We build welding cells for makers of trailers, racks and machine frames, and the bought-in robot now decides whether a small cell pays. We want our own floor-mounted six-axis arm for gas-shielded arc welding; cabinet and welding source are bought separately.

1. Volume: 400 a year.
2. Payload 20 kg at the tool face, torch included, its centre up to 150 mm ahead of the face and 100 mm off its axis. Reach 1,720 mm from the vertical axis to the wrist centre.
3. At least 300 degrees of swing about the vertical axis. At least 140 degrees/s on the three main axes and 250 on the wrist axes.
4. Return to a taught point within ±0.1 mm at the wire.
5. The torch lead, 22 mm thick, must not snag when the torch works inside box frames. From feeder to tool face it may be 1.2 m at most.
6. Welding at 350 A, 60 % duty, with 25 l/min of gas. Our feeder weighs 4.3 kg and has four M6 threads on 120 by 60 mm. Our torch has a collision sensor with a 32 mm shank.
7. Tool face to ISO 9409-1-63-4-M6. Our floor plates have four M16 threads on a 320 mm square, and two 12 mm dowels 352 mm apart on a line 100 mm ahead of its centre.
8. At most 330 kg with feeder and torch, for the cell's frame.
9. ISO 10218-1. Loaded, it holds still when power fails, and it remembers its position. A main axis that overruns at full speed must be working again the same shift.
10. Indoors, 5 to 40 °C, grinding dust and spatter, two shifts.
11. Any flexing lead can be replaced in the cell within a shift.
12. Works cost up to €8,000 without feeder and torch.
13. We turn, mill, grind, weld, bend, cut gears and print plastics. Moulders, forges, iron and light-metal foundries, extruders, platers and drive dealers are within a day's drive.

## Design

**What the load asks of each joint**

The worst pose is the arm stretched out level. The payload's centre, up to 258 mm from the wrist centre, is then 1,550 + 258 = 1,808 mm from the shoulder axis, J2, and 20 kg there gives 355 N m. I estimate 57 kg for the lower arm, 42 for the elbow with its drives and feeder, 17 for the forearm and 4 for the wrist. With levers of 0.35, 0.8, 1.25 and 1.55 m they add about 800 N m, so J2 must hold about 1,150 N m. J3 needs about 360: 212 from the payload and the rest from elbow, forearm and wrist.

At the wrist, the payload's centre can lie √(238² + 100²) = 258 mm from the J4 and J5 axes. That is 51 N m, or 52 with the wrist's own weight. J6 sees 20 N m.

**A plain serial arm, without balancer or linkage**

A linkage could keep the J3 motor down at the shoulder. That motor weighs 7 kg, so it costs 7 × 9.81 × 0.73 = 50 N m at J2, under 5 % of the load. A rod and its bearings are not worth that. A spring balancer would help J2, but a catalogue cycloidal reducer rated at 1,225 N m carries the estimated load without one. Leaving both out serves the cost target.

The links are 170 mm forward to J2, 730 mm to J3, then 235 up and 786 forward to the wrist centre: 170 + 730 + √(235² + 786²) = 1,720 mm.

The lower arm stands on one side only. A fork would need a second bearing at each end and seats bored in line across it. The reducers' own main bearings carry a one-sided arm.

**Keeping the torch lead inside**

A lead slung over the forearm catches in a box frame, so it runs on the J4 line, between the forearm's cheeks and through the wrist. The passage is 40 mm for a lead of 22. That rules out motors on the J4 or J6 axis.

The feeder could stand on the turret, but the lead would then pass the shoulder and exceed 1.2 m. Behind the elbow, level with the J4 line, it leaves about 1 m to the tool face.

**Drives**

| Joint | Ratio | Needed, N m | Rated, N m | Motor speed at full joint speed / limit, rpm |
|---|---|---|---|---|
| J1 | 36 × 84/26 = 116 | no gravity | 1,000 | 3,100 / 3,300 |
| J2 | 121 | 1,150 | 1,200 | 3,230 / 3,300 |
| J3 | 126 | 360 | 410 | 3,570 / 4,000 |
| J4 | 50 × 48/28 = 86 | 52 | 70 | 4,290 / 5,000 |
| J5 | 80 | 52 | 63 | 4,530 / 5,000 |
| J6 | 50/18 × 2 × 5 = 28 | 20 | 30 | 2,410 / 5,000 |

J1 turns about 178 kg m² when stretched and loaded. Its peak of 2,450 N m gives 14 rad/s², or 160 degrees/s in 0.2 s, leaving out the rotor.

All six are bought servo motors with a spring-applied brake and a multi-turn encoder. A lithium cell in the base keeps the turn counts, behind a hatch with two screws.

**Ten leads through a turning base**

A motor on the J1 axis would block the cables. J1 therefore has a hollow reducer, driven by a spur pair from a motor 110 mm to the side. A steel tube keeps the grease in, and an acetal liner leaves a 50 mm way for a bundle of 44. The leads are gripped at the connector plate and again on the turret. About a metre between the grips takes the 165 degrees of twist.

The three trunks to the elbow meet a coupler in the turret's cable box, so each flexing length is changed by itself. The welding cable, 70 mm² for 350 A, and the gas hose run outside along the lower arm, where they can be seen and changed.

**The wrist, and its price**

The J5 and J6 motors sit at the forearm's root and drive by belts inside its two covers, which keeps the fork slim. J5 has a strain-wave unit in the left cheek.

J6 is the difficult joint. A hollow strain-wave unit would have almost no play, but J4's unit, with its 46 mm bore, is 175 mm across and the wrist's head is 114. A bought bevel pair and a hobbed spur pair fit beside the passage and cost less.

At 30 N m the spur flanks carry 857 N on 15 mm of width, about 1,050 MPa; at the 60 N m peak it is 1,480. That calls for case-hardened 16MnCr5. The spur pair's 0.1 mm of backlash at 35 mm radius is 10 minutes of arc, and the bevels add 2. With the nozzle's end 45 mm off the axis, 12 minutes are ±0.08 mm.

**Iron below, aluminium above**

Base, turret and lower arm are ductile iron, more than twice as stiff as aluminium in the same section. From the elbow outward weight counts. The elbow casting is about 11 kg in A356; in iron it would be 18 kg heavier, add 18 × 9.81 × 0.8 = 140 N m and put J2 over its rating.

All are sand cast. Their closed rooms need cores that a steel die can't withdraw, and 400 a year pays for patterns easily. Most outside walls have 1 to 3 degrees of draft, and only seats and screw faces are machined. Plates are laser-cut steel; small round pieces are turned.

**Running into the stops**

At J1 to J3 a cast lug meets a cast block through a nylon pad, half a degree beyond the software limits, one degree at J3. J2's peak of 3,000 N m and the load's 1,150 at 157 mm make 26 kN, or 50 MPa over a pad's full face and about 55 where the cast block falls 1 or 2 mm short of it; the pad springs back. A J1 crash at full speed and load carries ½ × 178 × 2.79² = 695 J, leaving out the rotor. If nylon flows at about 90 MPa and spreads as it flattens, a pad of 531 mm² by 24 mm takes 531 × 24 × 90 × ln(24/13) N mm = 700 J in 11 mm, and 15 mm stand above the screw's head. Those take 1,120 J, enough for the rotor's 80 J and the motor's push of 180 too. The pad, held by one M4 screw, is then replaced.

**The foot**

Four 18 mm holes on the 320 mm square take the anchors. J2's peak torque pulls about 3,000 / 0.32 / 2 = 4.7 kN at each of two. A crash on the stops pulls harder, which is still to be calculated.

**Putting it together and servicing it**

The J1 reducer and its gear go under the turret, which is lowered onto the base and bolted from below before the bottom plate closes it. The J1 and J2 motors, the J2 reducer, and the coupler and plates of the cable box follow. The lower arm is hoisted onto J2's output. The elbow is built on a bench with both its reducers, then bolted on. The forearm slides over J4's fixed tube. The wrist goes between the cheeks, with the J5 reducer from the left and its trunnion from the right. Belts are tensioned by sliding the motor plates 2 mm either way. Harness, covers, feeder and torch come last.

J1 to J3 have grease ports. A pair of gauge holes at each of J1 to J5, and one hole with the tool dowel at J6, let the zero be found again after a repair.

**Check against the brief**

- Payload and reach: reach met, 1,720 mm; 20 kg not shown yet. J2 is tightest, at 96 % of its rating, and rests on estimated masses. These must be taken from the model, leads included; above 1,200 N m, J2 needs a larger motor, and above 1,225 a larger reducer too. The small bearings of the J6 gears are less certain, and their life is to be tested.
- Swing: met, 330 degrees against 300.
- Speed: to be tested under load. The gearing gives 160, 160 and 170 degrees/s on the main axes and 300, 340 and 520 on the wrist. But lifting the stretched, loaded arm at 140 degrees/s takes 1,150 × 2.44 = 2.8 kW at J2, above its motor's 2.5 kW rating, so only in bursts. Its mean load over a welding cycle must be worked out before the motor is ordered.
- Repeatability ±0.1 mm: to be tested, and missed where plays add up. J6's play alone can take ±0.08, so this is the target most at risk. J1's spur pair adds 0.24 / 84 / 36 × 2,170 = 0.17 mm, or ±0.09, at full stretch. Both spur pairs need less play, say by ground teeth and closer tolerances on their centres.
- Torch lead: length met, about 1 m of 1.2. Snagging is to be tested: the lead lies between the cheeks and inside the wrist, but may bow out of the open fork when J5 is bent far. So is its life there. If it bows out, the fork needs a guide, which isn't in the model yet.
- Current and gas: to be tested for heating and flow.
- Feeder, torch, tool face and floor plate: met, with M6 on 120 by 60 mm, a 32 mm clamp, four M6 on a 63 mm circle, anchors on 320 mm and dowels 352 mm apart.
- Mass: met, 295 kg of 330 with feeder and torch, to be confirmed on the scales.
- Holding and memory: to be tested; every motor has a brake, and a battery keeps the turn counts. ISO 10218-1 is to be assessed.
- Overrun: to be tested. A lug's root corner may yield locally in the hardest crash, so it needs a fillet and a stress sum before release. J4 to J6 have no padded stops and rely on the controller, so the cabinet must bring safety-rated limits.
- Dust, spatter and temperature: to be tested. Life in two shifts: to be calculated for reducers, bearings and belts.
- Lead change within a shift: to be tested.
- Volume: the processes suit 400 a year.
- Cost: not costed; €8,000 stays open until castings and drives are quoted. Sand castings, catalogue drives, the J6 gearing and the missing balancer serve it.

J5's motion also turns the J6 gears, so the controller must compensate.

design.py (build123d, millimetres) builds the pieces and their assembly, and ends with product, the parts list, where each made piece names the folder of its shop programs. Its other words: bodies: what moves as one, the first standing still; joins: how the copies of a body hold; joints: a tree, each at 0 in the pose drawn; couples: gears, screws, belts and cables; cables: drawn only; order: each copy with the way it comes from, and how far; show: about six seconds of the product at work; stands: false if it is held, hung or bolted down; mounted: what a wall, door or bench holds; yearly: how many are made in a year; spec: the ratings, loads, sizes and flows of such a product; drives: what moves each axis; tools: tool points with their payload; unit: two parts of one bought reducer or screw. Part 1 of 5:

FILE: design.py
"""Six-axis welding robot: 20 kg payload, 1720 mm reach, hollow wrist.

Each link is drawn with X forward, Y to the robot's left and Z up, about the axis that carries it.
"""

import math
from collections import namedtuple
from functools import cache

from build123d import *


# ---------------------------------------------------------------- axes
SHOULDER_X, SHOULDER_Z = 170, 490  # J2 from J1 and the floor
ARM_L = 730  # J2 to J3
ELBOW_Z = 235  # J3 to the J4 line
FOREARM_L = 786  # along J4 to the wrist centre
FLANGE_X = 88  # wrist centre to the tool face
POSE = {"J1": -6, "J2": -12, "J3": -1, "J4": 4, "J5": 80, "J6": 0}
LIMITS = {"J1": (-165, 165), "J2": (-90, 150), "J3": (-140, 80), "J4": (-180, 180), "J5": (-130, 130), "J6": (-210, 210)}

BASE = Rot(0, 0, -90)
TURRET = BASE * Rot(0, 0, POSE["J1"])
ARM = TURRET * Pos(SHOULDER_X, 0, SHOULDER_Z) * Rot(0, POSE["J2"], 0)
ELBOW = ARM * Pos(0, 0, ARM_L) * Rot(0, POSE["J3"], 0)
FOREARM = ELBOW * Pos(0, 0, ELBOW_Z) * Rot(POSE["J4"], 0, 0)
WRIST = FOREARM * Pos(FOREARM_L, 0, 0) * Rot(0, POSE["J5"], 0)
FLANGE = WRIST * Pos(FLANGE_X, 0, 0) * Rot(POSE["J6"], 0, 0)

DRAFT = 1.5  # on sand castings
LEAD_IN = 0.5  # chamfer at the mouth of a seat
RING_LEAD, RING_ANGLE = 3, 20  # depth and angle of the lead-in for an O-ring
SLIP = 0.06  # a pilot is so much under its seat
PILOT_SLIP = 0.03  # that of a motor or reducer is h7, in a seat of H7
K5, N7 = 0.01, 0.03  # a shaft is so much over the bore of its bearing, and a tight seat so much under the outer ring
PITCH = {3: 0.5, 4: 0.7, 5: 0.8, 6: 1, 8: 1.25, 10: 1.5, 12: 1.75, 36: 1.5}
CLEAR = {3: 3.4, 4: 4.5, 5: 5.5, 6: 6.6, 8: 9, 10: 11}
HEAD = {3: (5.5, 2.5), 4: (7, 3), 5: (8.5, 4), 6: (10, 5), 8: (13, 6), 10: (16, 8)}  # ISO 4762: head, key
WASHER = {5: (5.3, 10, 1), 6: (6.4, 12, 1.6)}  # ISO 7089: bore, outside, thickness
DOWEL = {4: 10, 6: 12}  # ISO 2338: length
DIAMOND_GRIP, DIAMOND_PLAY, DIAMOND_LAND, DIAMOND_FLANK = 0.02, 0.03, 1, 30  # a diamond pin's shank is so much over its hole, and its head so much under; the width of its two lands; the angle of its flats
GAUGE_D = 5  # pins of the zero gauge
Clip = namedtuple("Clip", "d wide thick hole reach end")  # nylon P-clips: what they hold, band, screw hole, and from the loop's axis to the screw and to the legs' end
HOSE_CLIP, LEAD_CLIP = Clip(12, 10, 1.2, 4.4, 14, 19), Clip(18, 12, 1.4, 5.3, 17, 23)
HOSE_CLIP_SPOT, LEAD_CLIP_SPOT = [(HOSE_CLIP.reach, 0)], [(LEAD_CLIP.reach, 0)]


# ---------------------------------------------------------------- drawing aids
def facing(way, x=0, y=0, z=0):
    """The frame of a face at (x, y, z) that looks up, down, left, right, to the front or to the rear."""
    normal, across = {"up": ((0, 0, 1), (1, 0, 0)), "down": ((0, 0, -1), (1, 0, 0)), "left": ((0, 1, 0), (1, 0, 0)),
                      "right": ((0, -1, 0), (1, 0, 0)), "front": ((1, 0, 0), (0, 1, 0)), "rear": ((-1, 0, 0), (0, 1, 0))}[way]
    return Plane((x, y, z), across, normal).location


def lift(face, height):
    return face * Pos(0, 0, height)


def behind(face, depth=0):
    """The face that looks the other way, so far under this one."""
    return face * Pos(0, 0, -depth) * Rot(180, 0, 0)


def polar(r, angle, u=0, v=0):
    return u + r * math.cos(math.radians(angle)), v + r * math.sin(math.radians(angle))


def beside(r, angle, aside):
    """The point so far along a radius and so far to its left."""
    return polar(aside, angle + 90, *polar(r, angle))


def circle_of(pcd, count, start=0):
    return [polar(pcd / 2, start + k * 360 / count) for k in range(count)]


def grid(us, vs):
    return [(u, v) for u in us for v in vs]


def flipped(spots):
    return [(u, -v) for u, v in spots]


def corners(u0, u1, v0, v1, r):
    return [(u1 - r, v0 + r, r), (u1 - r, v1 - r, r), (u0 + r, v1 - r, r), (u0 + r, v0 + r, r)]


def wrap(circles, inset=0):
    """The outline that runs anticlockwise round circles (u, v, r), from tangent to tangent; a negative r is a hollow."""
    rounds = [(Vector(u, v), r - inset) for u, v, r in circles]
    runs = []
    for (a, ra), (b, rb) in zip(rounds, rounds[1:] + rounds[:1]):
        angle = math.atan2((b - a).Y, (b - a).X) - math.acos((ra - rb) / (b - a).length)
        out = Vector(math.cos(angle), math.sin(angle))
        runs.append((a + out * ra, b + out * rb))
    edges = []
    for (start, end), (after, _) in zip(runs, runs[1:] + runs[:1]):
        edges += [Edge.make_line(start, end), Edge.make_tangent_arc(end, (end - start).normalized(), after)]
    return Wire(edges)


def taper(length, draft=DRAFT):
    return abs(length) * math.tan(math.radians(draft))


def drafted(face, circles, levels):
    """A solid through an outline at several (height, inset): its sides are planes and cones."""
    rims = [Pos(0, 0, height) * wrap(circles, inset) for height, inset in levels]
    skin = [Face(rims[0]), Face(rims[-1])]
    for low, high in zip(rims, rims[1:]):
        for a, b in zip(low.edges(), high.edges()):
            if a.geom_type == GeomType.LINE:
                skin.append(Face(Wire.make_polygon([a @ 0, a @ 1, b @ 1, b @ 0])))
            else:
                axis = Axis(a.arc_center, (a @ 0 - a.arc_center).cross(a % 0))
                skin.append(Face.revolve(Edge.make_line(a @ 0, b @ 0), math.degrees(a.length / a.radius), axis))
    return face * Solid(Shell(skin)).fix()


def prism(face, circles, length, inset=0, draft=DRAFT):
    """An outline drawn from a face along its normal, with draft."""
    return drafted(face, circles, [(0, inset), (length, inset + taper(length, draft))])


def slab(circles, y0, y1, parting=0, inset=0, draft=DRAFT):
    """A side outline (X, Z) from y0 to y1, with draft both ways from the parting."""
    stations = sorted({y0, y1, min(max(parting, y0), y1) if draft else y0})
    return drafted(facing("right"), circles, [(-y, inset + taper(y - parting, draft)) for y in stations])


def turned(face, profile):
    """A body of revolution about a face's normal, from (diameter, height) points."""
    section = Face(Wire.make_polygon([(d / 2, 0, z) for d, z in profile]))
    return face * Solid.revolve(section, 360, Axis.Z)


def peg(face, d, length, draft=0):
    return turned(face, [(0, 0), (d, 0), (d - 2 * taper(length, draft), length), (0, length)])


def block(x0, x1, y0, y1, z0, z1):
    return Solid.make_box(x1 - x0, y1 - y0, z1 - z0, Plane((x0, y0, z0)))


def rim(shape, axis, end):
    """The edges round a shape's last (-1) or first (0) face along an axis."""
    return shape.faces().sort_by(axis)[end].outer_wire().edges()


def rounded(shape, radius, axis, *ends):
    return shape.fillet(radius, [edge for end in ends for edge in rim(shape, axis, end)])


# Machined holes. seat: a fit, H7, with a lead-in; sealed: the same for a pilot with an O-ring; fit: the same without a lead-in; dowel: a blind reamed hole; pin: the same, made in a jig;
# bore: a flat-bottomed recess; drill: a clearance hole; tap: a blind thread, drilled three pitches deeper; thread: tapped right through.
Cut = namedtuple("Cut", "kind face spots d depth")
CENTRE = [(0, 0)]


def stepped(face, *steps):
    """Bores in line, each (kind, diameter, depth of its floor from the face)."""
    tops = [0, *(depth for _, _, depth in steps)]
    return [Cut(kind, lift(face, -top), CENTRE, d, depth - top) for (kind, d, depth), top in zip(steps, tops)]


def grease_port(face, spots, wall):
    """A passage into a reducer's grease, tapped for its plug."""
    return [Cut("tap", face, spots, 10, 10), Cut("drill", face, spots, 5, wall)]


def dowel_hole(face, spot, d, spare=0):
    """A hole for half of a dowel: it is pressed to the floor of one, and has room to spare in the other."""
    return Cut("dowel", face, [spot], d, DOWEL[d] / 2 + spare)


def zero_hole(axis, r, angle, height):
    """A radial hole beside a joint. A gauge enters it and its mate on the next link only when the joint is at zero."""
    return Cut("pin", axis * Rot(0, 0, angle) * facing("front", r + 1, 0, height), CENTRE, GAUGE_D, GAUGE_D + 1)


def hole_profile(cut):
    d, depth = cut.d, cut.depth
    if cut.kind == "seat":
        return [(0, 0), (d + 2 * LEAD_IN, 0), (d, -LEAD_IN), (d, -depth), (0, -depth)]
    if cut.kind == "sealed":
        return [(0, 0), (d + 2 * taper(RING_LEAD, RING_ANGLE), 0), (d, -RING_LEAD), (d, -depth), (0, -depth)]
    if cut.kind == "pin":
        return [(0, 0), (d, 0), (d, -depth), (d - 0.2, -depth), (0, -depth - 0.3 * (d - 0.2))]
    if cut.kind in ("tap", "dowel"):
        core, floor = (round(d - PITCH[d], 1), depth + 3 * PITCH[d]) if cut.kind == "tap" else (d - 0.2, depth + 1)
        return [(0, 0), (d, 0), (d, -depth), (core, -depth), (core, -floor), (0, -floor - 0.18 * core * (core <= 25))]
    return [(0, 0), (d, 0), (d, -depth), (0, -depth)]


def machine(cuts):
    """Cuts the holes out of the part that is being built."""
    add([turned(cut.face * Pos(*spot), hole_profile(cut)) for cut in cuts for spot in cut.spots], mode=Mode.SUBTRACT)


# Servo motors: square frame, pilot, bolt circle, screw, flange, lengths of stator, brake and encoder, shaft and key (ISO 773).
Servo = namedtuple("Servo", "frame pilot boss pcd screw flange stator brake encoder cap shaft reach key key_top")
SERVO_130 = Servo(130, 110, 5, 145, 8, 12, 112, 46, 20, 84, 22, 50, 6, 13.5)
SERVO_110 = Servo(110, 95, 5, 130, 8, 12, 112, 43, 20, 70, 19, 45, 6, 12)
SERVO_80 = Servo(80, 70, 3, 90, 6, 8, 90, 36, 22, 64, 19, 35, 6, 12)
SERVO_60 = Servo(60, 50, 3, 70, 5, 6, 70, 30, 22, 50, 14, 25, 5, 9)


def pilot_for(seat):
    return seat - PILOT_SLIP


def motor_spots(servo):
    return circle_of(servo.pcd, 4, 45)


def clusters(rows, start):
    return [polar(r, start + third + turn) for third in (0, 120, 240) for r, turns in rows for turn in turns]


# Reducers, from the flange's seat toward the output: flange, pilot behind it, nose in front, output, bore, and both screw patterns.
# A diamond pin clocks each output. Three grease ways lead through the cycloidal ones, from a mouth in the output's face. J1 has no screws where the pinion runs.
Reducer = namedtuple("Reducer", "flange thick pilot back nose front output face bore screw spots out_screw out_spots dowel dowel_spot ways mouth", defaults=[(), 0])
WAY_D = 8
J1_REDUCER = Reducer(250, 20, 210, 18, 210, 50, 180, 60, 84, 10, [polar(116, 270 + 22.5 * (k + 1.5)) for k in range(14)], 10, circle_of(140, 12, 15), 6, (-70, 0), circle_of(142, 3), 12)
J2_REDUCER = Reducer(221, 18, 184, 22, 184, 44, 170, 58, 40, 8, circle_of(202, 16), 10, clusters([(75, (-14, 0, 14)), (57, (-10, 10))], 95), 6, (-70, 0), circle_of(120, 3, 35), 40)
J3_REDUCER = Reducer(178, 16, 144, 15, 150, 38, 140, 50, 35, 6, circle_of(164, 16), 10, clusters([(62, (-26, 0, 26))], 0), 6, (44, 0), circle_of(100, 3, 60), 30)
J4_REDUCER = Reducer(175, 14, 140, 40, 140, 26, 118, 30, 55, 6, circle_of(158, 12), 6, circle_of(88, 12, 15), 6, (-44, 0))
J5_REDUCER = Reducer(100, 7, 0, 0, 84, 41, 78, 46, 20, 4, circle_of(92, 12, 15), 5, [polar(34, a) for a in (60, 90, 120, 240, 270, 300)], 4, (-34, 0))
RATIO = {"J1": 36, "J2": 121, "J3": 126, "J4": 50, "J5": 80}


def clocking(floor, reducer):
    """The hole for an output's dowel in the floor of its seat."""
    return dowel_hole(floor, reducer.dowel_spot, reducer.dowel, 1)


# ---------------------------------------------------------------- stops of J1 to J3
PAD_L, PAD_W, PAD_T, PAD_SEAT = 32, 18, 24, 5
OVERRUN = {"J1": 0.5, "J2": 0.5, "J3": 1}  # degrees
Stop = namedtuple("Stop", "r half")  # the pads' distance from the axis; half the width of the lug that swings
J1_STOP, J2_STOP, J3_STOP = Stop(205, 16), Stop(157, 22), Stop(112, 16)


def overruns(joint):
    """The two angles at which a joint's pads touch."""
    return LIMITS[joint][0] - OVERRUN[joint], LIMITS[joint][1] + OVERRUN[joint]


def anvil(stop, angle, side, *spots):
    """Corners of the block that stands in a lug's way, on the left (1) or right (-1) of its line: each so far along that line, and so far behind the struck face."""
    return [(*beside(r, angle, side * (stop.half + PAD_T + back + 4)), 4) for r, back in spots]


def pad_seat(line, stop, aside, height, way, lean):
    """The face that carries a pad, so far aside of a lug's line. It leans with the casting's draft."""
    return line * facing(way, stop.r, aside, height) * Rot(lean if way == "left" else -lean, 0, 0)


def pad_taps(seats):
    return [Cut("tap", seat, CENTRE, 4, 6.5) for seat in seats]


# ---------------------------------------------------------------- base
FOOT, FOOT_T, BASE_REAR = 190, 24, -290
DRUM_D, DRUM_H, BASE_WALL, DRUM_COVE = 372, 158, 11, 8
BOX_FRONT, BOX_H, NECK = -194, 150, 125
ANCHORS = grid((-160, 160), (-160, 160))
DISC_Z = 162  # the turret's underside
DECK_Z = DISC_Z - J1_REDUCER.face  # the J1 output stands on it
DECK_UNDER, DECK_BOSS = 78, 206
J1_TUBE_D, J1_TUBE_BORE = 60, 54
BOTTOM_D, BOTTOM_DEEP, BOTTOM_SPOTS = 310, 8, circle_of(296, 6)
PANEL = facing("rear", BASE_REAR, 0, 84)
PANEL_WINDOW, PANEL_SPOTS = corners(-108, 108, -44, 44, 10), grid((-118, 0, 118), (-54, 54))
STOP_Z, TRACK_D, TRACK_Z = DRUM_H - PAD_W / 2, 468, 138  # the height of the J1 pads; the turret's lug runs in a track across the connector box
J1_STRIKE, J1_ANVIL = overruns("J1")[1], J1_STOP.half + PAD_T
STOP_RIB = [*anvil(J1_STOP, J1_STRIKE, 1, (178, 0), (246, 0)), *anvil(J1_STOP, -J1_STRIKE, -1, (246, 0), (178, 0))]
J1_PADS = [pad_seat(Rot(0, 0, side * J1_STRIKE), J1_STOP, side * J1_ANVIL, STOP_Z, way, 1) for side, way in ((1, "right"), (-1, "left"))]
STOP_BOSS, TRACK_BOSS = corners(-234, -180, -34, 34, 4), corners(-246, -180, -124, 124, 4)
BASE_EARTH = facing("rear", -234, -22, 119) * Rot(0, 0, 180)
J1_ZERO = [(-178, 102)]  # a pin drops through the turret's disc into the base
DRAIN_ANGLE, DRAIN_Z, DRAIN_D = 120, 89, 10.2  # spent grease leaves J1 through a rib under the deck
DRAIN = Rot(0, 0, DRAIN_ANGLE) * facing("front", DRUM_D / 2 - 1, 0, DRAIN_Z)
DRAIN_CUTS = [Cut("tap", DRAIN, CENTRE, 12, 18), Cut("drill", DRAIN, CENTRE, DRAIN_D, 121)]
BASE_DECK, DECK_FLOOR = facing("up", z=DECK_Z + 4), facing("up", z=DECK_Z)
BASE_FIXING = Cut("thread", DECK_FLOOR, circle_of(256, 6, 30), 10, 16)  # they hold it on the mill, and are plugged afterwards
DECK_HOLES = Cut("drill", facing("up", z=DECK_Z + 4), J1_REDUCER.out_spots, CLEAR[10], DECK_Z + 4 - DECK_UNDER)
ANCHOR_HOLES, ANCHOR_SEATS = Cut("drill", facing("down"), ANCHORS, 18, FOOT_T), Cut("bore", facing("up", z=FOOT_T), ANCHORS, 34, 2)
BOTTOM_RECESS = Cut("bore", facing("down"), CENTRE, BOTTOM_D, BOTTOM_DEEP)
DECK_BORES = stepped(BASE_DECK, ("seat", J1_REDUCER.output, 4), ("seat", 80, 12), ("bore", J1_TUBE_D + 4, DECK_Z + 4 - DECK_UNDER))
PANEL_TAPS = [Cut("tap", PANEL, PANEL_SPOTS, 5, 9), Cut("tap", BASE_EARTH, CENTRE, 6, 11)]
BASE_CUTS = [
    DECK_HOLES, ANCHOR_HOLES, BOTTOM_RECESS,
    Cut("tap", facing("down", z=BOTTOM_DEEP), BOTTOM_SPOTS, 5, 8),
    Cut("bore", facing("down", z=DECK_UNDER - 3), CENTRE, 164, 3),
    Cut("seat", facing("down"), [(100, 176), (100, -176)], 12, 16),  # dowels in the floor plate
    *DECK_BORES,
    ANCHOR_SEATS,
    Cut("drill", DECK_FLOOR, J1_REDUCER.ways[1:2], WAY_D, DECK_Z - DRAIN_Z),
    Cut("dowel", facing("up", z=TRACK_Z), J1_ZERO, GAUGE_D, 8),
    clocking(DECK_FLOOR, J1_REDUCER),
]


@cache
def base_skin():
    """Foot, drum and connector box; the rear is square."""
    floor, rear = facing("up"), BASE_REAR - 20
    foot = corners(rear, FOOT, -FOOT, FOOT, 8)
    with BuildPart() as drum:
        add([peg(floor, DRUM_D, DRUM_H, 1), peg(floor, DRUM_D + 4 * DRUM_COVE, FOOT_T)])
        fillet(drum.edges().filter_by(GeomType.CIRCLE).group_by(Axis.Z)[1].sort_by(SortBy.RADIUS)[0], DRUM_COVE)
        add(prism(floor, foot, DRUM_H + 1, 3, 0), mode=Mode.INTERSECT)
    with BuildPart() as skin:
        add(rounded(prism(floor, foot, FOOT_T), 2, Axis.Z, -1))
        add(rounded(prism(floor, corners(rear, BOX_FRONT, -FOOT + 3, FOOT - 3, 10), BOX_H, draft=1), 4, Axis.Z, -1))
        add(rounded(prism(floor, corners(BOX_FRONT - 40, -60, -NECK, NECK, 10), BOX_H - 0.5, draft=1), 4, Axis.Z, -1))
        add(peg(facing("up", z=TRACK_Z), TRACK_D, 20, -3), mode=Mode.SUBTRACT)
        add(drum.part)
        add(prism(facing("up", z=TRACK_Z), STOP_RIB, DRUM_H - TRACK_Z, -taper(STOP_Z - TRACK_Z, 1), 1))
        split(bisect_by=Plane.YZ.offset(BASE_REAR))
    return skin.part


@cache
def base_rooms():
    """The well above the deck, and the cable room under it and in the box."""
    inner = DRUM_D - 2 * BASE_WALL
    with BuildPart() as well:
        add(turned(Location(), [(0, DECK_Z + 4), (DECK_BOSS, DECK_Z + 4), (DECK_BOSS + 12, DECK_Z - 2), (inner - 20, DECK_Z - 2),
                                (inner - 9, DECK_Z + 4), (inner - 6, DRUM_H + 5), (0, DRUM_H + 5)]))
    with BuildPart() as room:
        add(turned(Location(), [(0, -5), (280, -5), (280, FOOT_T), (inner - 12, FOOT_T), (inner, FOOT_T + 6), (inner - 2, DECK_Z - 20), (inner - 14, DECK_Z - 14),
                                (DECK_BOSS, DECK_Z - 14), (DECK_BOSS - 26, DECK_UNDER - 3), (0, DECK_UNDER - 3)]))
        add(prism(facing("rear", -120), corners(-NECK + 14, NECK - 14, -DECK_Z + 16, -FOOT_T, 10), 100, draft=0))
        add(prism(facing("up", z=FOOT_T - 6), corners(BASE_REAR + 16, BOX_FRONT - 12, -FOOT + 16, FOOT - 16, 10), BOX_H - FOOT_T - 6, draft=1))
        add(prism(facing("rear", -186), corners(-NECK + 14, NECK - 14, 42 - BOX_H, -FOOT_T, 10), 34, draft=0))
        add(prism(facing("up", z=BOX_H - 40), STOP_BOSS, 35, draft=0), mode=Mode.SUBTRACT)
        add(prism(facing("up", z=TRACK_Z - 10), TRACK_BOSS, 16, draft=0), mode=Mode.SUBTRACT)
        add(prism(lift(DRAIN, -100), corners(-12, 12, -11, 11, 8), 100, draft=0), mode=Mode.SUBTRACT)
        add(prism(lift(PANEL, -20), PANEL_WINDOW, 25, draft=0))
    return well.part, room.part


def make_base():
    with BuildPart() as base:
        add(base_skin())
        add(base_rooms(), mode=Mode.SUBTRACT)
        machine([*BASE_CUTS, BASE_FIXING, *PANEL_TAPS, *DRAIN_CUTS, *pad_taps(J1_PADS)])
    return base.part


# ---------------------------------------------------------------- turret
DISC_D, DISC_T, J1_BOSS, TURRET_FLOOR, TURRET_WALL = 442, 23, 256, 183, 13
SHOULDER_R, SHOULDER_Y, SHOULDER_END = 122, -82, 4  # the J2 housing
APRON_Y, APRON_CROWN = 118, 16  # the front sweeps out so far to the left; it falls back so much at the right flank
APRON_EDGE = [(SHOULDER_END, 570), (36, 490), (76, 400), (102, 320), (115, 215)]  # (Y, Z)
FLANK = [(176, -112, 183, 112), (240, -78, 190, 70), (300, -40, 205, 36), (362, 0, 234, 4)]  # Z, X from, X to, bulge to the right
CABLE_BOX = [(38, 198, 14), (38, 214, 14), (-8, 246, 16), (-231, 246, 16), (-233, 198, 14)]
SIDE_WINDOW = [(28, 206, 7), (28, 211, 7), (-10, 239, 8), (-224, 239, 8), (-224, 207, 8)]
BOX_Y, BOX_LEFT, BOX_TOP, BOX_STEP = -200, 30, 260, -124
MOTOR_DECK, J1_CENTRES = 232, 110
J1_SEAT = facing("down", z=DISC_Z)
J1_MOTOR = facing("down", 0, J1_CENTRES, MOTOR_DECK)
MOTOR_PAD = corners(-69, 69, -69, 69, 12)
J2_FACE, J2_REAR = facing("right", SHOULDER_X, SHOULDER_Y, SHOULDER_Z), facing("left", SHOULDER_X, SHOULDER_END, SHOULDER_Z)
J2_SEAT = lift(J2_FACE, -J2_REDUCER.thick)
J2_MOTOR = facing("right", SHOULDER_X, -20, SHOULDER_Z)
PAD_Y, ANVIL_Y = -95, -103  # the middle of the J2 and J3 pads; the blocks that they meet stand out so far
J2_REARMOST, J2_FOREMOST = (90 - angle for angle in overruns("J2"))
CRESCENT = [*anvil(J2_STOP, J2_REARMOST, 1, (100, 0), (171, 0)), (0, 0, 179), *anvil(J2_STOP, J2_FOREMOST, -1, (171, 0), (100, 0))]  # under the hub; its two ends stop the lower arm
SIDE_FACE, TOP_FACE = facing("right", y=BOX_Y), facing("up", z=BOX_TOP)
SIDE_SPOTS = [(43, 194), (42, 218), (-10, 254), (-120, 254), (-237, 251), (-238, 194), (-100, 192)]
TOP_WINDOW = corners(-226, -186, -168, 2, 10)
TOP_SPOTS = grid((-234, -177), (-180, -84, 12))
EYE, LEFT_EYE = facing("up", -149, -105, BOX_TOP), facing("up", -104, 170, MOTOR_DECK)
FRONT_EYE = facing("up", SHOULDER_X, -30, SHOULDER_Z + SHOULDER_R - 2)  # a third eye, fitted only for lifting, puts the sling's legs round the centre of mass
TURRET_EARTH = facing("up", -92, -20, MOTOR_DECK)
TRANSIT, TRANSIT_SPOTS = facing("up", z=MOTOR_DECK + 2), circle_of(88, 2, -30)  # over the J1 tube
COUPLER, COUPLER_SPOTS = facing("right", -100, SHOULDER_Y - 8, 223), [(0, -17.5), (0, 17.5)]  # in the cable box
TURRET_CLIP = facing("left", 60, SHOULDER_END, 520)  # for the gas hose
CONDUIT_D, GLAND_D = 30, 36
BOX_MOUTH = facing("up", 24, -174, 243.2) * Rot(0, 37, 0)
HOSE_FOOT, HOSE_BOSS = facing("up", 112, 128, MOTOR_DECK), 30
# The centre gear's bearing is tight on the gear, which turns under the load; its outer ring slides into the seat of 115 H7, with 1 of end float
J1_BORES = stepped(J1_SEAT, ("sealed", J1_REDUCER.pilot, 19), ("bore", 180, 45), ("seat", 115, 59), ("bore", 104, 60), ("seat", J1_TUBE_D, MOTOR_DECK - DISC_Z - 2))
J1_MOTOR_BORES = stepped(behind(J1_MOTOR), ("seat", SERVO_130.pilot, 6), ("bore", 64, 54))
J2_BORES = stepped(J2_FACE, ("bore", J2_REDUCER.flange + 1, J2_REDUCER.thick), ("sealed", J2_REDUCER.pilot, 42), ("seat", 62, 49), ("bore", 54, 56))
J2_MOTOR_BORES = stepped(J2_REAR, ("bore", 180, 24), ("seat", SERVO_130.pilot, 30))
MOUTH_HOLE = Cut("thread", BOX_MOUTH, CENTRE, GLAND_D, 22)
J1_PORT = Cut("thread", facing("up", z=MOTOR_DECK - 10), [polar(82, 160)], 10, 15)  # grease in
TURRET_ZEROS = [Cut("fit", facing("up", z=DISC_Z + DISC_T + 1), J1_ZERO, GAUGE_D, DISC_T + 1), zero_hole(J2_FACE, SHOULDER_R - 1, 0, -26)]
J2_PORT = grease_port(behind(J2_MOTOR), [(0, -78)], 23)
HARNESS_TAPS = [Cut("tap", TRANSIT, TRANSIT_SPOTS, 4, 7.5), Cut("tap", COUPLER, COUPLER_SPOTS, 4, 9), Cut("tap", TURRET_CLIP, HOSE_CLIP_SPOT, 4, 9)]
EYE_TAPS, FRONT_EYE_SEAT = [Cut("tap", face, CENTRE, 12, 23) for face in (EYE, LEFT_EYE, FRONT_EYE)], Cut("bore", lift(FRONT_EYE, 2), CENTRE, 32, 2)
TURRET_CUTS = [
    *J1_BORES, *J1_MOTOR_BORES, *J2_BORES, *J2_MOTOR_BORES,
    Cut("tap", J1_SEAT, J1_REDUCER.spots, 10, 17),
    Cut("tap", behind(J1_MOTOR), motor_spots(SERVO_130), 8, 15),
    *EYE_TAPS, FRONT_EYE_SEAT,
    Cut("tap", TURRET_EARTH, CENTRE, 6, 11),
    Cut("tap", TOP_FACE, TOP_SPOTS, 5, 8),
    Cut("tap", HOSE_FOOT, CENTRE, 12, 10),
    Cut("tap", J2_SEAT, J2_REDUCER.spots, 8, 14),
    Cut("tap", SIDE_FACE, SIDE_SPOTS, 5, 9),
    Cut("tap", behind(J2_MOTOR), motor_spots(SERVO_130), 8, 12),
]


def upright(y0, y1, rear, inset=0):
    """The body under the J2 housing: hollow-curved in front, and crowned across."""
    sections = []
    for y in (y0, (y0 + y1) / 2, y1):
        back = APRON_CROWN * (y / SHOULDER_Y) ** 2
        circles = [(172 - back, 196, 30), (507 - back, 215 - back, -300), (SHOULDER_X, SHOULDER_Z, SHOULDER_R - back / 6), *((x + back / 4, z, r) for x, z, r in rear)]
        sections.append(facing("right", y=y) * wrap(circles, inset))
    return Solid.make_loft(sections)


def flank(rows, inset=0):
    """The right flank bulges out toward the disc."""
    sections = []
    for z, x0, x1, bulge in rows:
        ends, back = [Vector(x0 + 2 * inset, SHOULDER_Y + 1, z), Vector(x1 - 2 * inset, SHOULDER_Y + 1, z)], Vector(0, 8 + inset, 0)
        arc = Edge.make_three_point_arc(ends[0], ((x0 + x1) / 2, SHOULDER_Y - bulge + inset, z), ends[1])
        sections.append(Wire([arc, *Wire.make_polygon([ends[1], ends[1] + back, ends[0] + back, ends[0]], close=False).edges()]))
    return Solid.make_loft(sections)


@cache
def turret_skin():
    with BuildSketch(Plane.YZ.offset(-300)) as beyond_apron:
        with BuildLine():
            edge = Spline(*APRON_EDGE)
            Polyline(edge @ 1, (APRON_EDGE[-1][0] + 1, 150), (300, 150), (300, 700), (SHOULDER_END, 700), edge @ 0)
        make_face()
    with BuildPart() as tower:
        add(upright(SHOULDER_Y, APRON_Y, [(-90, 196, 30)]))
        extrude(beyond_apron.sketch, amount=700, dir=(1, 0, 0), mode=Mode.SUBTRACT)
    with BuildPart() as crescent:
        add(Pos(SHOULDER_X, 0, SHOULDER_Z) * slab(CRESCENT, ANVIL_Y, SHOULDER_Y + 15, inset=-taper(PAD_Y)))
        add(peg(J2_FACE, 2 * SHOULDER_R + 2, 30, -DRAFT), mode=Mode.SUBTRACT)
    with BuildPart() as skin:
        add(flank(FLANK))
        add(peg(lift(J2_FACE, -4), 2 * J2_STOP.r + PAD_L + 8, 60, -DRAFT), mode=Mode.SUBTRACT)  # the lower arm's lug swings here
        add(crescent.part)
        add(peg(facing("up"), DISC_D, 300) & slab(corners(-250, 250, DISC_Z + 0.5, DISC_Z + 0.5 + DISC_T, 8), -230, 230, draft=1))
        add(peg(behind(J1_SEAT), J1_BOSS, 10))
        add(tower.part)
        add(slab(CABLE_BOX, BOX_Y, BOX_LEFT, inset=-taper(BOX_Y, 1), draft=1))
        add(slab(corners(-241, 44, DISC_Z + 8, 200, 10), BOX_Y + 1, BOX_LEFT - 2, draft=1))
        add(slab(corners(J1_STOP.r - PAD_L / 2, J1_STOP.r + PAD_L / 2 - 1, STOP_Z - PAD_W / 2, DISC_Z + 8, 3), -J1_STOP.half, J1_STOP.half))  # stop lug
    return skin.part


@cache
def gear_chamber():
    """It stands on the disc and carries the J1 motor."""
    with BuildPart() as chamber:
        add(turned(Location(), [(0, TURRET_FLOOR - 4), (262, TURRET_FLOOR - 4), (258, MOTOR_DECK - 26), (212, MOTOR_DECK - 24), (206, MOTOR_DECK - 12), (146, MOTOR_DECK - 10),
                                (140, MOTOR_DECK - 2), (0, MOTOR_DECK - 2)]))
        add(prism(lift(behind(J1_MOTOR), -52), MOTOR_PAD, 52, draft=0))
        for face, d in ((HOSE_FOOT, HOSE_BOSS), (LEFT_EYE, 34), (TURRET_EARTH, 22)):
            add(peg(lift(face, -52), d, 52))
        for spot in TRANSIT_SPOTS:
            add(peg(lift(TRANSIT * Pos(*spot), -6), 14, 6))
    return chamber.part


@cache
def turret_room():
    """Open to the left and rear for the motors; hollow in the right flank and in the cable box."""
    wall = SHOULDER_Y + 15
    with BuildPart() as room:
        add(upright(wall, APRON_Y + 12, [(60, 640, 25), (-110, 560, 25), (-110, 190, 25)], TURRET_WALL))
        add(peg(behind(J2_REAR), 2 * SHOULDER_R + 4, 100), mode=Mode.SUBTRACT)
        add(flank(FLANK[:3], TURRET_WALL))
        add(block(-300, 300, -300, 300, 0, TURRET_FLOOR), mode=Mode.SUBTRACT)
        add(slab(SIDE_WINDOW, BOX_Y - 30, SHOULDER_Y - 8, draft=0))
        add(slab(corners(-233, -108, 198, 248, 6), SHOULDER_Y - 20, BOX_LEFT - 11, draft=0))
        add(prism(lift(TOP_FACE, -30), TOP_WINDOW, 60, draft=0))
        add(peg(lift(EYE, -32), 28, 32), mode=Mode.SUBTRACT)
    return room.part


def make_turret():
    with BuildPart() as turret:
        add(turret_skin())
        add(turret_room(), mode=Mode.SUBTRACT)
        add(gear_chamber())
        add(block(-260, BOX_STEP, BOX_Y - 1, BOX_LEFT + 1, BOX_TOP, BOX_TOP + 10), mode=Mode.SUBTRACT)  # faced for the top plate
        machine([*TURRET_CUTS, MOUTH_HOLE, J1_PORT, *J2_PORT, *TURRET_ZEROS, *HARNESS_TAPS])
    return turret.part


# ---------------------------------------------------------------- lower arm
ARM_HUB, ARM_HEAD, ARM_WALL, ARM_PARTING = 119, 93, 8, -140
ARM_SIDE = [(0, 0, ARM_HUB), (366, 385, -388), (0, ARM_L, ARM_HEAD), (312, 350, 512)]
ARM_INNER = [(-107, 150), (-122, 340), (-122, 480), (-106, 620)]  # (Y, Z): flat beyond both ends
ARM_OUTER = [(-162, -130), (-168, 0), (-192, 170), (-201, 380), (-194, 560), (-171, 720), (-163, 835)]
ARM_SCOOPS = [([(0, 0, 108), (-88, 160, 46)], -158), ([(0, ARM_L, 81), (-48, 612, 27)], -160)]  # outline, floor
HUB_Y, HEAD_Y = SHOULDER_Y - 3, ARM_INNER[-1][0]
HUB_FACE, HEAD_FACE = facing("left", y=HUB_Y), facing("left", 0, HEAD_Y, ARM_L)
HUB_FLOOR, HEAD_FLOOR = facing("right", y=-156), facing("right", 0, -158, ARM_L)
HUB_WEB, HEAD_WEB = 34, 30
CLAMP_Y, CLAMP_SPOTS = -203, [(-16, 0), (16, 0)]
CLAMPS = [facing("right", -138, CLAMP_Y, 270), facing("right", -116, CLAMP_Y, 540)]
ARM_CLIPS = [facing("left", -120, -119, z) for z in (360, 470)]  # for the gas hose
ARM_PADS = [pad_seat(line, stop, side * stop.half, -PAD_Y, way, -DRAFT) for line, stop in ((facing("right") * Rot(0, 0, 90), J2_STOP), (facing("right", z=ARM_L) * Rot(0, 0, 270), J3_STOP))
            for side, way in ((1, "left"), (-1, "right"))]
GREASE_SPOTS = [polar(76, -85)], [polar(60, 62)]
HUB_BORES = stepped(HUB_FACE, ("bore", 220, 8), ("bore", J2_REDUCER.nose + 4, 25), ("seat", J2_REDUCER.output, 37))
HEAD_BORES = stepped(HEAD_FACE, ("bore", J3_REDUCER.nose + 4, 12), ("seat", J3_REDUCER.output, 22))
ARM_FIXING = Cut("drill", facing("left", y=-100), flipped([(-108, 172), (-58, 136), (-56, 604), (-34, 630)]), 9, 22)  # for cable ties, and to hold it on the mill
CLAMP_TAPS = [Cut("tap", face, CLAMP_SPOTS, 5, 9) for face in CLAMPS]
ARM_EARTH = HUB_FLOOR * Pos(*polar(70, 140)) * Rot(0, 0, 90)  # under the conduit
ARM_DOWELS = [clocking(lift(bores[-1].face, -bores[-1].depth), reducer)._replace(kind="pin") for bores, reducer in ((HUB_BORES, J2_REDUCER), (HEAD_BORES, J3_REDUCER))]
J3_ZERO = 146  # degrees from the front
ARM_HOLES = [*CLAMP_TAPS, *pad_taps(ARM_PADS), *(Cut("thread", face, HOSE_CLIP_SPOT, 4, 15) for face in ARM_CLIPS), Cut("tap", ARM_EARTH, CENTRE, 6, 11),
             zero_hole(facing("right"), ARM_HUB - 1.5, 0, 99), zero_hole(facing("right", z=ARM_L), ARM_HEAD, J3_ZERO, 128)]


def hub_cuts(bores, floor, d, web, reducer, grease):
    """The reducer's seat, the face and holes for its screws, and the grease port, which opens into a mouth of the output."""
    return [*bores, Cut("bore", lift(floor, 2), CENTRE, d, 2), Cut("drill", floor, reducer.out_spots, CLEAR[10], web), *grease_port(floor, grease, web)]


HUB_CUTS = hub_cuts(HUB_BORES, HUB_FLOOR, 196, HUB_WEB, J2_REDUCER, GREASE_SPOTS[0])
HEAD_CUTS = hub_cuts(HEAD_BORES, HEAD_FLOOR, 150, HEAD_WEB, J3_REDUCER, GREASE_SPOTS[1])


def arm_body(inset=0):
    """The bowed side outline, trimmed to the front outline."""
    with BuildSketch(Plane.YZ.offset(-300)) as front:
        with BuildLine():
            inner = Spline(*((y - inset, z) for y, z in ARM_INNER), tangents=((0, 1), (0, 1)))
            outer = Spline(*((y + inset, z) for y, z in ARM_OUTER))
            Polyline(inner @ 1, ((inner @ 1).X, ARM_OUTER[-1][1]), outer @ 1)
            Polyline(inner @ 0, ((inner @ 0).X, ARM_OUTER[0][1]), outer @ 0)
        make_face()
    with BuildPart() as body:
        add(slab(ARM_SIDE, -210, -95, ARM_PARTING, inset))
        extrude(front.sketch, amount=600, dir=(1, 0, 0), mode=Mode.INTERSECT)
        fillet(rim(body.part, Axis.Y, 0), 6)
    return body.part


@cache
def arm_skin():
    with BuildPart() as skin:
        add(arm_body())
        add(peg(lift(HUB_FACE, -25), 2 * ARM_HUB - 3, 25, DRAFT))
        for stop, z0, z1 in ((J2_STOP, 112, J2_STOP.r + 19), (J3_STOP, ARM_L - J3_STOP.r - 19, ARM_L - ARM_HEAD - 1)):  # stop lugs
            add(slab(corners(-stop.half, stop.half, z0, z1, 3), -114, HUB_Y - 1, -114, -taper(114 + PAD_Y)))
        for face in ARM_CLIPS:
            add(prism(lift(face, -8), [(u, v, 9) for u, v in CENTRE + HOSE_CLIP_SPOT], 8, draft=8))
        for face in CLAMPS:
            add(prism(lift(face, -16), [(u, v, 12) for u, v in CLAMP_SPOTS], 16, draft=8))
    return skin.part


@cache
def arm_rooms():
    """The cable tunnel, and the scoop at each hub that opens it."""
    with BuildPart() as tunnel:
        add(arm_body(ARM_WALL))
        add(block(-300, 300, -300, 0, -200, 60), mode=Mode.SUBTRACT)
        add(block(-10, 300, -300, 0, 0, 158), mode=Mode.SUBTRACT)
        add(block(-300, 300, -300, 0, ARM_L - 50, 900), mode=Mode.SUBTRACT)
        add(peg(facing("right"), 2 * ARM_HUB + 4, 250), mode=Mode.SUBTRACT)
        add(peg(facing("right", z=ARM_L), 2 * ARM_HEAD - 4, 250), mode=Mode.SUBTRACT)
        add(block(-26, 300, HEAD_Y - 20, 0, ARM_L - 150, 900), mode=Mode.SUBTRACT)  # a thicker wall behind the J3 lug
        outline, floor = ARM_SCOOPS[1]
        add(prism(facing("right", y=floor - 1), outline, 76, -ARM_WALL, 0) & block(-32, 300, -300, 0, 500, 900), mode=Mode.SUBTRACT)
        for face in CLAMPS:
            add(prism(lift(face, -17), [(u, v, 9) for u, v in CLAMP_SPOTS], 17, draft=0), mode=Mode.SUBTRACT)
    return tunnel.part, *(prism(facing("right", y=floor), outline, 76, draft=0) for outline, floor in ARM_SCOOPS)


def make_lower_arm():
    with BuildPart() as arm:
        add(arm_skin())
        for room in arm_rooms():
            add(room, mode=Mode.SUBTRACT)
        machine([*HUB_CUTS, *HEAD_CUTS, *ARM_DOWELS, *ARM_HOLES, ARM_FIXING])
    return arm.part


# ---------------------------------------------------------------- elbow
ELBOW_NECK = [(0, 0, 95), (224, 200, 40), (134, 200, 30), (48, 149, -50)]
NECK_Y, NECK_LEFT, J3_Y = -58, 20, -78
BARREL_REAR, BARREL_FRONT = 100, 266
BARREL = [(152, BARREL_REAR), (164, 150), (188, 225), (188, BARREL_FRONT - 4), (183, BARREL_FRONT)]  # diameter, X
CAP_SIDE, CAP_Y, CAP_H, CAP_WALL = [(203, 198, 44), (201, 232, 46), (168, 238, 35), (166, 196, 33)], -135, 50, 4
CAP_FACE = facing("right", y=CAP_Y)
CAP_SPOTS, CAP_BOSSES = ([polar(r - inset, angle, u, v) for (u, v, r), angle in zip(CAP_SIDE, (-50, 50, 125, 175))] for inset in (10.5, 5))
J3_SEAT, J3_MOTOR = facing("right", y=J3_Y), facing("right", y=-40)
J3_HIGHEST, J3_LOWEST = (270 + angle for angle in overruns("J3"))
ANVIL_SPOTS = [(60, 0), (122, 0), (106, 24), (66, 34), (50, 11)]
J3_ANVILS = [anvil(J3_STOP, J3_LOWEST, 1, *ANVIL_SPOTS), anvil(J3_STOP, J3_HIGHEST, -1, *ANVIL_SPOTS[::-1])]  # they stop the lower arm's lug
ANVIL_FOOT_SPOTS, ANVIL_FOOT_Y = [(76, -38), (120, 1), (70, 20)], J3_Y - 3  # a foot ties each block's struck face to the hub, clear of the pads
ANVIL_FEET = [anvil(J3_STOP, J3_LOWEST, 1, *ANVIL_FOOT_SPOTS), anvil(J3_STOP, J3_HIGHEST, -1, *ANVIL_FOOT_SPOTS[::-1])]
J3_FACE_D = 190
NECK_RIBS = [(polar(82, 29), polar(150, 29), J3_Y + 3), (polar(82, 46), polar(140, 46), J3_Y + 3), ((212, 178), (186, 112), -98)]  # root, toe, Y of the crest
J4_FACE, J4_REAR = facing("front", BARREL_FRONT, 0, ELBOW_Z), facing("rear", BARREL_REAR, 0, ELBOW_Z)
J4_SEAT = lift(J4_FACE, -20)
CASE_BORE, CASE_SPOTS = 110, [polar(65, a) for a in (55, 135, 225, 305)]
JUNCTION_FLOOR, LEAD_HOLE, BUSH_D = -92, facing("rear", 133, -113, 222), 34
SPOUT_MOUTH, SPOUT_ANGLE, JUNCTION_FROM = (130, 130), 236, 124  # the conduit leaves the cap down and back; the junction stands on its line
ELBOW_JUNCTION, JUNCTION_SPOTS = facing("right", y=JUNCTION_FLOOR) * Pos(*SPOUT_MOUTH) * Rot(0, 0, SPOUT_ANGLE) * Pos(-JUNCTION_FROM, 0), [(0, -35), (0, 35)]
J3_BORES = stepped(J3_SEAT, ("sealed", J3_REDUCER.pilot, 16), ("seat", 52, 24), ("bore", 44, 32))
J3_MOTOR_BORES = stepped(facing("left", y=NECK_LEFT), ("bore", 156, 60), ("seat", SERVO_110.pilot, 66))
J4_BORES = stepped(J4_FACE, ("bore", J4_REDUCER.flange + 1, 20), ("seat", J4_REDUCER.pilot, 62))
ELBOW_EARTH = facing("right", 203, JUNCTION_FLOOR, 175) * Rot(0, 0, 165)
ELBOW_ZEROS = [zero_hole(J3_SEAT, 90.5, J3_ZERO, -10), zero_hole(J4_FACE, 94, 45, -30)]
JUNCTION_TAPS = [Cut("tap", ELBOW_JUNCTION, JUNCTION_SPOTS, 3, 9), Cut("tap", ELBOW_EARTH, CENTRE, 6, 11)]
J3_PORT = grease_port(behind(J3_MOTOR), [(65, 0)], 25)
CASE_SEAT = Cut("bore", J4_REAR, CENTRE, CASE_BORE, 14)
ELBOW_CUTS = [
    *J3_BORES, *J3_MOTOR_BORES, *J4_BORES, Cut("bore", lift(J4_REAR, 4.5), CENTRE, 154, 4.5), CASE_SEAT,
    Cut("tap", J3_SEAT, J3_REDUCER.spots, 6, 16),
    Cut("tap", CAP_FACE, CAP_SPOTS, 4, 9),
    Cut("tap", behind(J3_MOTOR), motor_spots(SERVO_110), 8, 15),
    Cut("tap", J4_SEAT, J4_REDUCER.spots, 6, 18),
    Cut("tap", J4_REAR, CASE_SPOTS, 6, 13),
    Cut("bore", lift(LEAD_HOLE, 2), CENTRE, BUSH_D + 5, 2),
    Cut("bore", LEAD_HOLE, CENTRE, BUSH_D, 19),
]


@cache
def elbow_skin():
    with BuildPart() as skin:
        add([slab(outline, ANVIL_Y, 6, inset=-taper(PAD_Y)) for outline in J3_ANVILS])
        add([slab(outline, ANVIL_FOOT_Y, 6, inset=-taper(PAD_Y)) for outline in ANVIL_FEET])
        add(peg(J3_SEAT, J3_FACE_D, 30, -DRAFT), mode=Mode.SUBTRACT)
        add(rounded(rounded(slab(ELBOW_NECK, NECK_Y, NECK_LEFT), 7, Axis.Y, -1), 3, Axis.Y, 0))
        add(peg(lift(J3_SEAT, -30), 182, 30, DRAFT))
        add(turned(facing("front", z=ELBOW_Z), [(0, BARREL_REAR), *BARREL, (0, BARREL_FRONT)]))
        add(slab(CAP_SIDE, CAP_Y, 0, inset=-taper(CAP_Y)))
        for root, toe, crest in NECK_RIBS:
            knee = Vector(root) * 0.8 + Vector(toe) * 0.2
            add(Solid.make_loft([facing("right", y=NECK_Y + 2) * wrap([(*root, 8), (*toe, 6)]), facing("right", y=crest) * wrap([(*root, 6), (knee.X, knee.Y, 4.5)])], ruled=True))
    return skin.part


@cache
def elbow_rooms():
    """The barrel's bore with the hollow neck under it, and the cable junction under the cap."""
    with BuildPart() as bore:
        add(turned(facing("front", z=ELBOW_Z), [(0, 95), (104, 95), (104, 120), (136, 135), (142, 180), (134, 196), (134, 250), (0, 250)]))
        add(slab([(108, 70, 28), (172, 136, 34), (168, 200, 22)], NECK_Y + 9, NECK_LEFT - 9, draft=0))
    with BuildPart() as junction:
        add(prism(facing("right", y=JUNCTION_FLOOR), CAP_SIDE, JUNCTION_FLOOR - CAP_Y + 5, 12, -2))
        for spot in CAP_SPOTS:
            add(peg(facing("right", y=JUNCTION_FLOOR + 1) * Pos(*spot), 15, 52, 2), mode=Mode.SUBTRACT)
    return bore.part, junction.part


def make_elbow():
    with BuildPart() as elbow:
        add(elbow_skin())
        add(elbow_rooms(), mode=Mode.SUBTRACT)
        machine([*ELBOW_CUTS, *JUNCTION_TAPS, *J3_PORT, *ELBOW_ZEROS])
    return elbow.part


SPOUT_R, SPOUT_BORE = 26, GLAND_D - PITCH[GLAND_D]  # a trunk's plug passes it beside the other two leads
SPOUT = Pos(SPOUT_MOUTH[0], CAP_Y - 24, SPOUT_MOUTH[1]) * Rot(0, -SPOUT_ANGLE, 0) * facing("front")

LID_SEAT = 8  # screw seats above the rim of a cast cover


def lid_cuts(face, spots, height):
    return [Cut("bore", lift(face, height), spots, 7.6, height - LID_SEAT), Cut("drill", behind(face), flipped(spots), CLEAR[4], LID_SEAT)]


def lid_room(face, outline, height, wall, shoulder, spots, boss=16):
    with BuildPart() as room:
        add(rounded(prism(lift(face, -5), outline, height - wall + 5, wall - taper(5, 3), 3), shoulder - wall, Axis.Y, 0))
        for spot in spots:
            add(peg(behind(face * Pos(*spot, height)), boss, height + 6, 2), mode=Mode.SUBTRACT)
    return room.part


LINER_FROM, LINER_TO = 20.5, 54
CAP_CUTS = [*lid_cuts(CAP_FACE, CAP_SPOTS, CAP_H), Cut("tap", SPOUT, CENTRE, GLAND_D, 16), Cut("bore", lift(SPOUT, -LINER_FROM), CENTRE, SPOUT_BORE, 57.5)]


@cache
def cap_skin():
    spout = [(*polar(-95, SPOUT_ANGLE, *SPOUT_MOUTH), SPOUT_R), (*polar(40, SPOUT_ANGLE, *SPOUT_MOUTH), SPOUT_R)]
    with BuildPart() as skin:
        add(rounded(prism(CAP_FACE, spout, CAP_H - 1.5), 20, Axis.Y, 0))
        split(bisect_by=Plane(SPOUT), keep=Keep.BOTTOM)
        add(rounded(prism(CAP_FACE, CAP_SIDE, CAP_H, draft=3), 26, Axis.Y, 0))
    return skin.part


def cap_room():
    return lid_room(CAP_FACE, CAP_SIDE, CAP_H, CAP_WALL, 26, CAP_BOSSES, 28)


def make_elbow_cap():
    with BuildPart() as cap:
        add(cap_skin())
        add(cap_room(), mode=Mode.SUBTRACT)
        machine(CAP_CUTS)
    return cap.part


# ---------------------------------------------------------------- belts (HTD 5M)
BELT_PITCH, BELT_W = 5, 9
PULLEY_HUB, PULLEY_FACE, PULLEY_AT = 6, 13, 6  # hub length, width over the flanges, hub from the motor's flange
BELT_AT = PULLEY_AT + PULLEY_HUB + PULLEY_FACE / 2
BELTS = {"J4": (28, 48, 475), "J5": (28, 28, 1000), "J6": (18, 50, 850)}  # teeth at the motor, teeth driven, length


def pitch_r(teeth):
    return teeth * BELT_PITCH / (2 * math.pi)


def belt_centres(joint):
    (r1, r2), length = map(pitch_r, BELTS[joint][:2]), BELTS[joint][2]
    centres = length / 2
    for _ in range(30):
        lean = math.asin((r1 - r2) / centres)
        centres = (length - math.pi * (r1 + r2) - 2 * lean * (r1 - r2)) / (2 * math.cos(lean))
    return centres


MOTOR_PLATE, PLATE_T, PLATE_SPOTS = corners(-49, 49, -34, 34, 10), 5, grid((-40, 40), (-14, 14))
J4_PLATE_SIDE, J4_PLATE_T, J4_PLATE_SPOTS = corners(-62, 62, -42, 42, 20), 8, grid((-50, 50), (-16, 16))
TAKE_UP = 2  # a motor slides so far each way

# J4 belt case, behind the barrel; its sizes are about the J4 line, as seen from the front
# It has no pilot: it centres itself on the sleeve's bearing before it is screwed down, and the outer ring slides in it with 1 of end float.
CASE_T, CASE_FLOOR, CASE_NOSE, CASE_NOSE_D, J4_MOTOR_RISE = 28, 6, 12, CASE_BORE - 2, 20
J4_MOTOR_UV = (math.sqrt(belt_centres("J4") ** 2 - J4_MOTOR_RISE ** 2), J4_MOTOR_RISE)
CASE_SIDE, CASE_POCKET = [(0, 0, 74), (*J4_MOTOR_UV, 62)], [(0, 0, 48), (*J4_MOTOR_UV, 31)]
CASE_FRONT, CASE_BACK = facing("front", BARREL_REAR, 0, ELBOW_Z), facing("rear", BARREL_REAR - CASE_T, 0, ELBOW_Z)
J4_PLATE = CASE_FRONT * Pos(*J4_MOTOR_UV) * Rot(0, 0, 90)
BRACKET_SPOTS = [polar(65, a) for a in (70, 110, 250, 290)]
BELT_COVER_SPOTS = flipped([polar(52, a, *J4_MOTOR_UV) for a in (-40, 40)] + [(-65, 0), (64, 66), (78, -47)])
CASE_CUTS = [
    *stepped(lift(CASE_BACK, CASE_FLOOR - CASE_T), ("seat", 90, 14), ("bore", 84, 18)),
    Cut("bore", CASE_BACK, CASE_SPOTS, 11, 8),
    Cut("drill", lift(CASE_BACK, -8), CASE_SPOTS, CLEAR[6], CASE_T - 8),
    Cut("tap", CASE_BACK, flipped(BRACKET_SPOTS), 8, 16),
    Cut("tap", CASE_BACK, BELT_COVER_SPOTS, 4, 9),
    Cut("bore", J4_PLATE, CENTRE, 54, CASE_FLOOR),
    Cut("tap", J4_PLATE, J4_PLATE_SPOTS, 6, 14),
]


def make_belt_case():
    with BuildPart() as case:
        add(prism(behind(CASE_BACK), CASE_SIDE, CASE_T))
        add(turned(CASE_FRONT, [(0, 0), (CASE_NOSE_D, 0), (CASE_NOSE_D, CASE_NOSE - LEAD_IN), (CASE_NOSE_D - 2 * LEAD_IN, CASE_NOSE), (0, CASE_NOSE)]))
        add(prism(behind(CASE_BACK), CASE_POCKET, CASE_T - CASE_FLOOR, draft=2), mode=Mode.SUBTRACT)
        machine(CASE_CUTS)
    return case.part


# ---------------------------------------------------------------- forearm
RING_X, RING_R, CHEEK_Y, CHEEK_FROM = BARREL_FRONT + 2, 85, 76, 286
CHEEK = [(FOREARM_L, 0, 60), (440, -298, 405), (335, 60, 46), (343, 16, 52), (510, -200, -202)]
ROOT = [(RING_X, RING_R, -RING_R, RING_R), (300, 85, -85, 88), (340, 83, -77, 97), (385, 79, -53, 100), (430, 72, -18, 98), (470, 60, 14, 90)]  # X, half width, Z from, Z to
SLOT, FORK, FORK_FROM = 50, 60, (610, 680)  # half widths between the cheeks
ROOT_SEAT, ROOT_BORE, BACK_FACE_D = 290, 62, 108  # the J4 screws bear on it
J4_BUSH_X, J4_BUSH_D, J4_BUSH_L, J4_BUSH_PRESS = 278, 64, 10, 0.09  # it carries the front of the J4 tube
BAY, BAY_FLOOR, BAY_TOP, BAY_FRONT = 56, (18, 24), 95, 500  # the motors' room
WRIST_MOTOR_Z, WRIST_MOTOR_Y = 58, 70
J5_MOTOR_X, J6_MOTOR_X = (FOREARM_L - math.sqrt(belt_centres(j) ** 2 - WRIST_MOTOR_Z ** 2) for j in ("J5", "J6"))
J5_MOTOR, J6_MOTOR = facing("left", J5_MOTOR_X, WRIST_MOTOR_Y, WRIST_MOTOR_Z), facing("right", J6_MOTOR_X, -WRIST_MOTOR_Y, WRIST_MOTOR_Z)
MOTOR_WINDOW, PLATE_POCKET = corners(-33, 33, -33, 33, 6), corners(-52, 52, -36, 36, 11)
LEFT_CHEEK, RIGHT_CHEEK = facing("left", y=CHEEK_Y), facing("right", y=-CHEEK_Y)
COVER_H, COVER_WALL, COVER_EDGE = 26, 4.5, 17
COVER_SHARES = (0.94, 0.04, 0.14, 0.233, 0.34, 0.44, 0.53, 0.6, 0.76, 0.84)  # of the way round the rim, clear of the belts
COVER_SPOTS = [(p.X, p.Y) for p in (wrap(CHEEK, 7.5 if k else 6.5).position_at(share) for k, share in enumerate(COVER_SHARES))]
J5_SEAT = facing("right", FOREARM_L, CHEEK_Y - 1)  # the reducer's rear face
ROOT_FACE = facing("rear", RING_X)
LEAD_Y, LID_SPOTS = 39, grid((BAY_FRONT - 14,), (-18, 18))
FLOOR_FACE = facing("down", z=BAY_FLOOR[0])
# The wrist motors have flying leads, which slant down through the floor. Each is coupled by hand in the open slot, and its coupling is then clipped under the floor
LEAD_SLOT, COUPLING_FROM, COUPLING_Y, COUPLING_L = 37, 90, 37, 52  # the first two from the motor's axis
LEAD_WAYS = {"J5": (J5_MOTOR_X, 1), "J6": (J6_MOTOR_X, -1)}  # forward on the right, rearward on the left
LEAD_CLIPS = {joint: facing("down", x + way * COUPLING_FROM, -way * COUPLING_Y, BAY_FLOOR[0]) * Rot(0, 0, -90 * way) for joint, (x, way) in LEAD_WAYS.items()}
LINER_T, LINER_SEAT, LINER_SPOTS = 2, 12, [(392, 4), (522, 15), (590, 52)]  # a sheet lines each cheek; its screws sit under the cover
J5_BORES = stepped(LEFT_CHEEK * Pos(FOREARM_L, 0), ("bore", J5_REDUCER.flange + 1, 8), ("seat", J5_REDUCER.nose, CHEEK_Y - FORK))
FOREARM_CUTS = [
    *stepped(ROOT_FACE, ("bore", J4_REDUCER.nose + 4, 5), ("seat", J4_REDUCER.output, 8), ("seat", J4_BUSH_D, J4_BUSH_X + J4_BUSH_L - RING_X), ("bore", ROOT_BORE, ROOT_SEAT - RING_X + 3)),
    clocking(lift(ROOT_FACE, -8), J4_REDUCER),
    Cut("drill", lift(ROOT_FACE, -8), J4_REDUCER.out_spots, CLEAR[6], ROOT_SEAT - RING_X - 5),
    *J5_BORES,
    Cut("thread", lift(LEFT_CHEEK * Pos(FOREARM_L, 0), -8), J5_REDUCER.spots, 4, CHEEK_Y - FORK - 8),
    Cut("seat", RIGHT_CHEEK * Pos(FOREARM_L, 0), CENTRE, 90 - N7, CHEEK_Y - FORK),
    Cut("tap", LEFT_CHEEK, flipped(COVER_SPOTS), 4, 9),
    Cut("tap", RIGHT_CHEEK, COVER_SPOTS, 4, 9),
    *(Cut("thread", face, PLATE_SPOTS, 5, WRIST_MOTOR_Y - BAY) for face in (J5_MOTOR, J6_MOTOR)),
    *(cut for face, spots in ((LEFT_CHEEK, flipped(LINER_SPOTS)), (RIGHT_CHEEK, LINER_SPOTS))
      for cut in (Cut("bore", face, spots, 6, LINER_SEAT), Cut("drill", lift(face, -LINER_SEAT), spots, CLEAR[3], CHEEK_Y - SLOT - LINER_SEAT))),
]
J5_ZERO = 70  # degrees from the front
FOREARM_HOLES = [Cut("thread", FLOOR_FACE, LID_SPOTS, 4, BAY_FLOOR[1] - BAY_FLOOR[0] + 1.5), *(Cut("thread", face, LEAD_CLIP_SPOT, 5, BAY_FLOOR[1] - BAY_FLOOR[0]) for face in LEAD_CLIPS.values()),
                 zero_hole(facing("front"), RING_R, 45, RING_X + 11), zero_hole(facing("right", FOREARM_L), 60.5, J5_ZERO, -64)]
CHEEK_POCKETS, POCKET_DEEP = [[(548, 46, 24), (688, 18, 32)], [(340, -4, 14), (372, 0, 12)]], 10  # they lighten the cheeks


@cache
def forearm_skin():
    """A round root that flows into the hump and the two cheeks."""
    with BuildPart() as skin:
        for x, half, z0, z1 in ROOT:
            with BuildSketch(Plane.YZ.offset(x)), Locations((0, (z0 + z1) / 2)):
                Ellipse(half, (z1 - z0) / 2)
        loft()
        for side in (-1, 1):
            add(block(CHEEK_FROM, 500, *sorted((side * CHEEK_Y, side * 100)), -100, 120), mode=Mode.SUBTRACT)
        add(slab(CHEEK, -CHEEK_Y, CHEEK_Y, inset=-taper(CHEEK_Y, 3), draft=3))
        pockets = [prism(behind(RIGHT_CHEEK), [(u, -v, r) for u, v, r in outline], POCKET_DEEP, draft=5) for outline in CHEEK_POCKETS]
        add([*pockets, *(pocket.mirror(Plane.XZ) for pocket in pockets)], mode=Mode.SUBTRACT)
    return skin.part
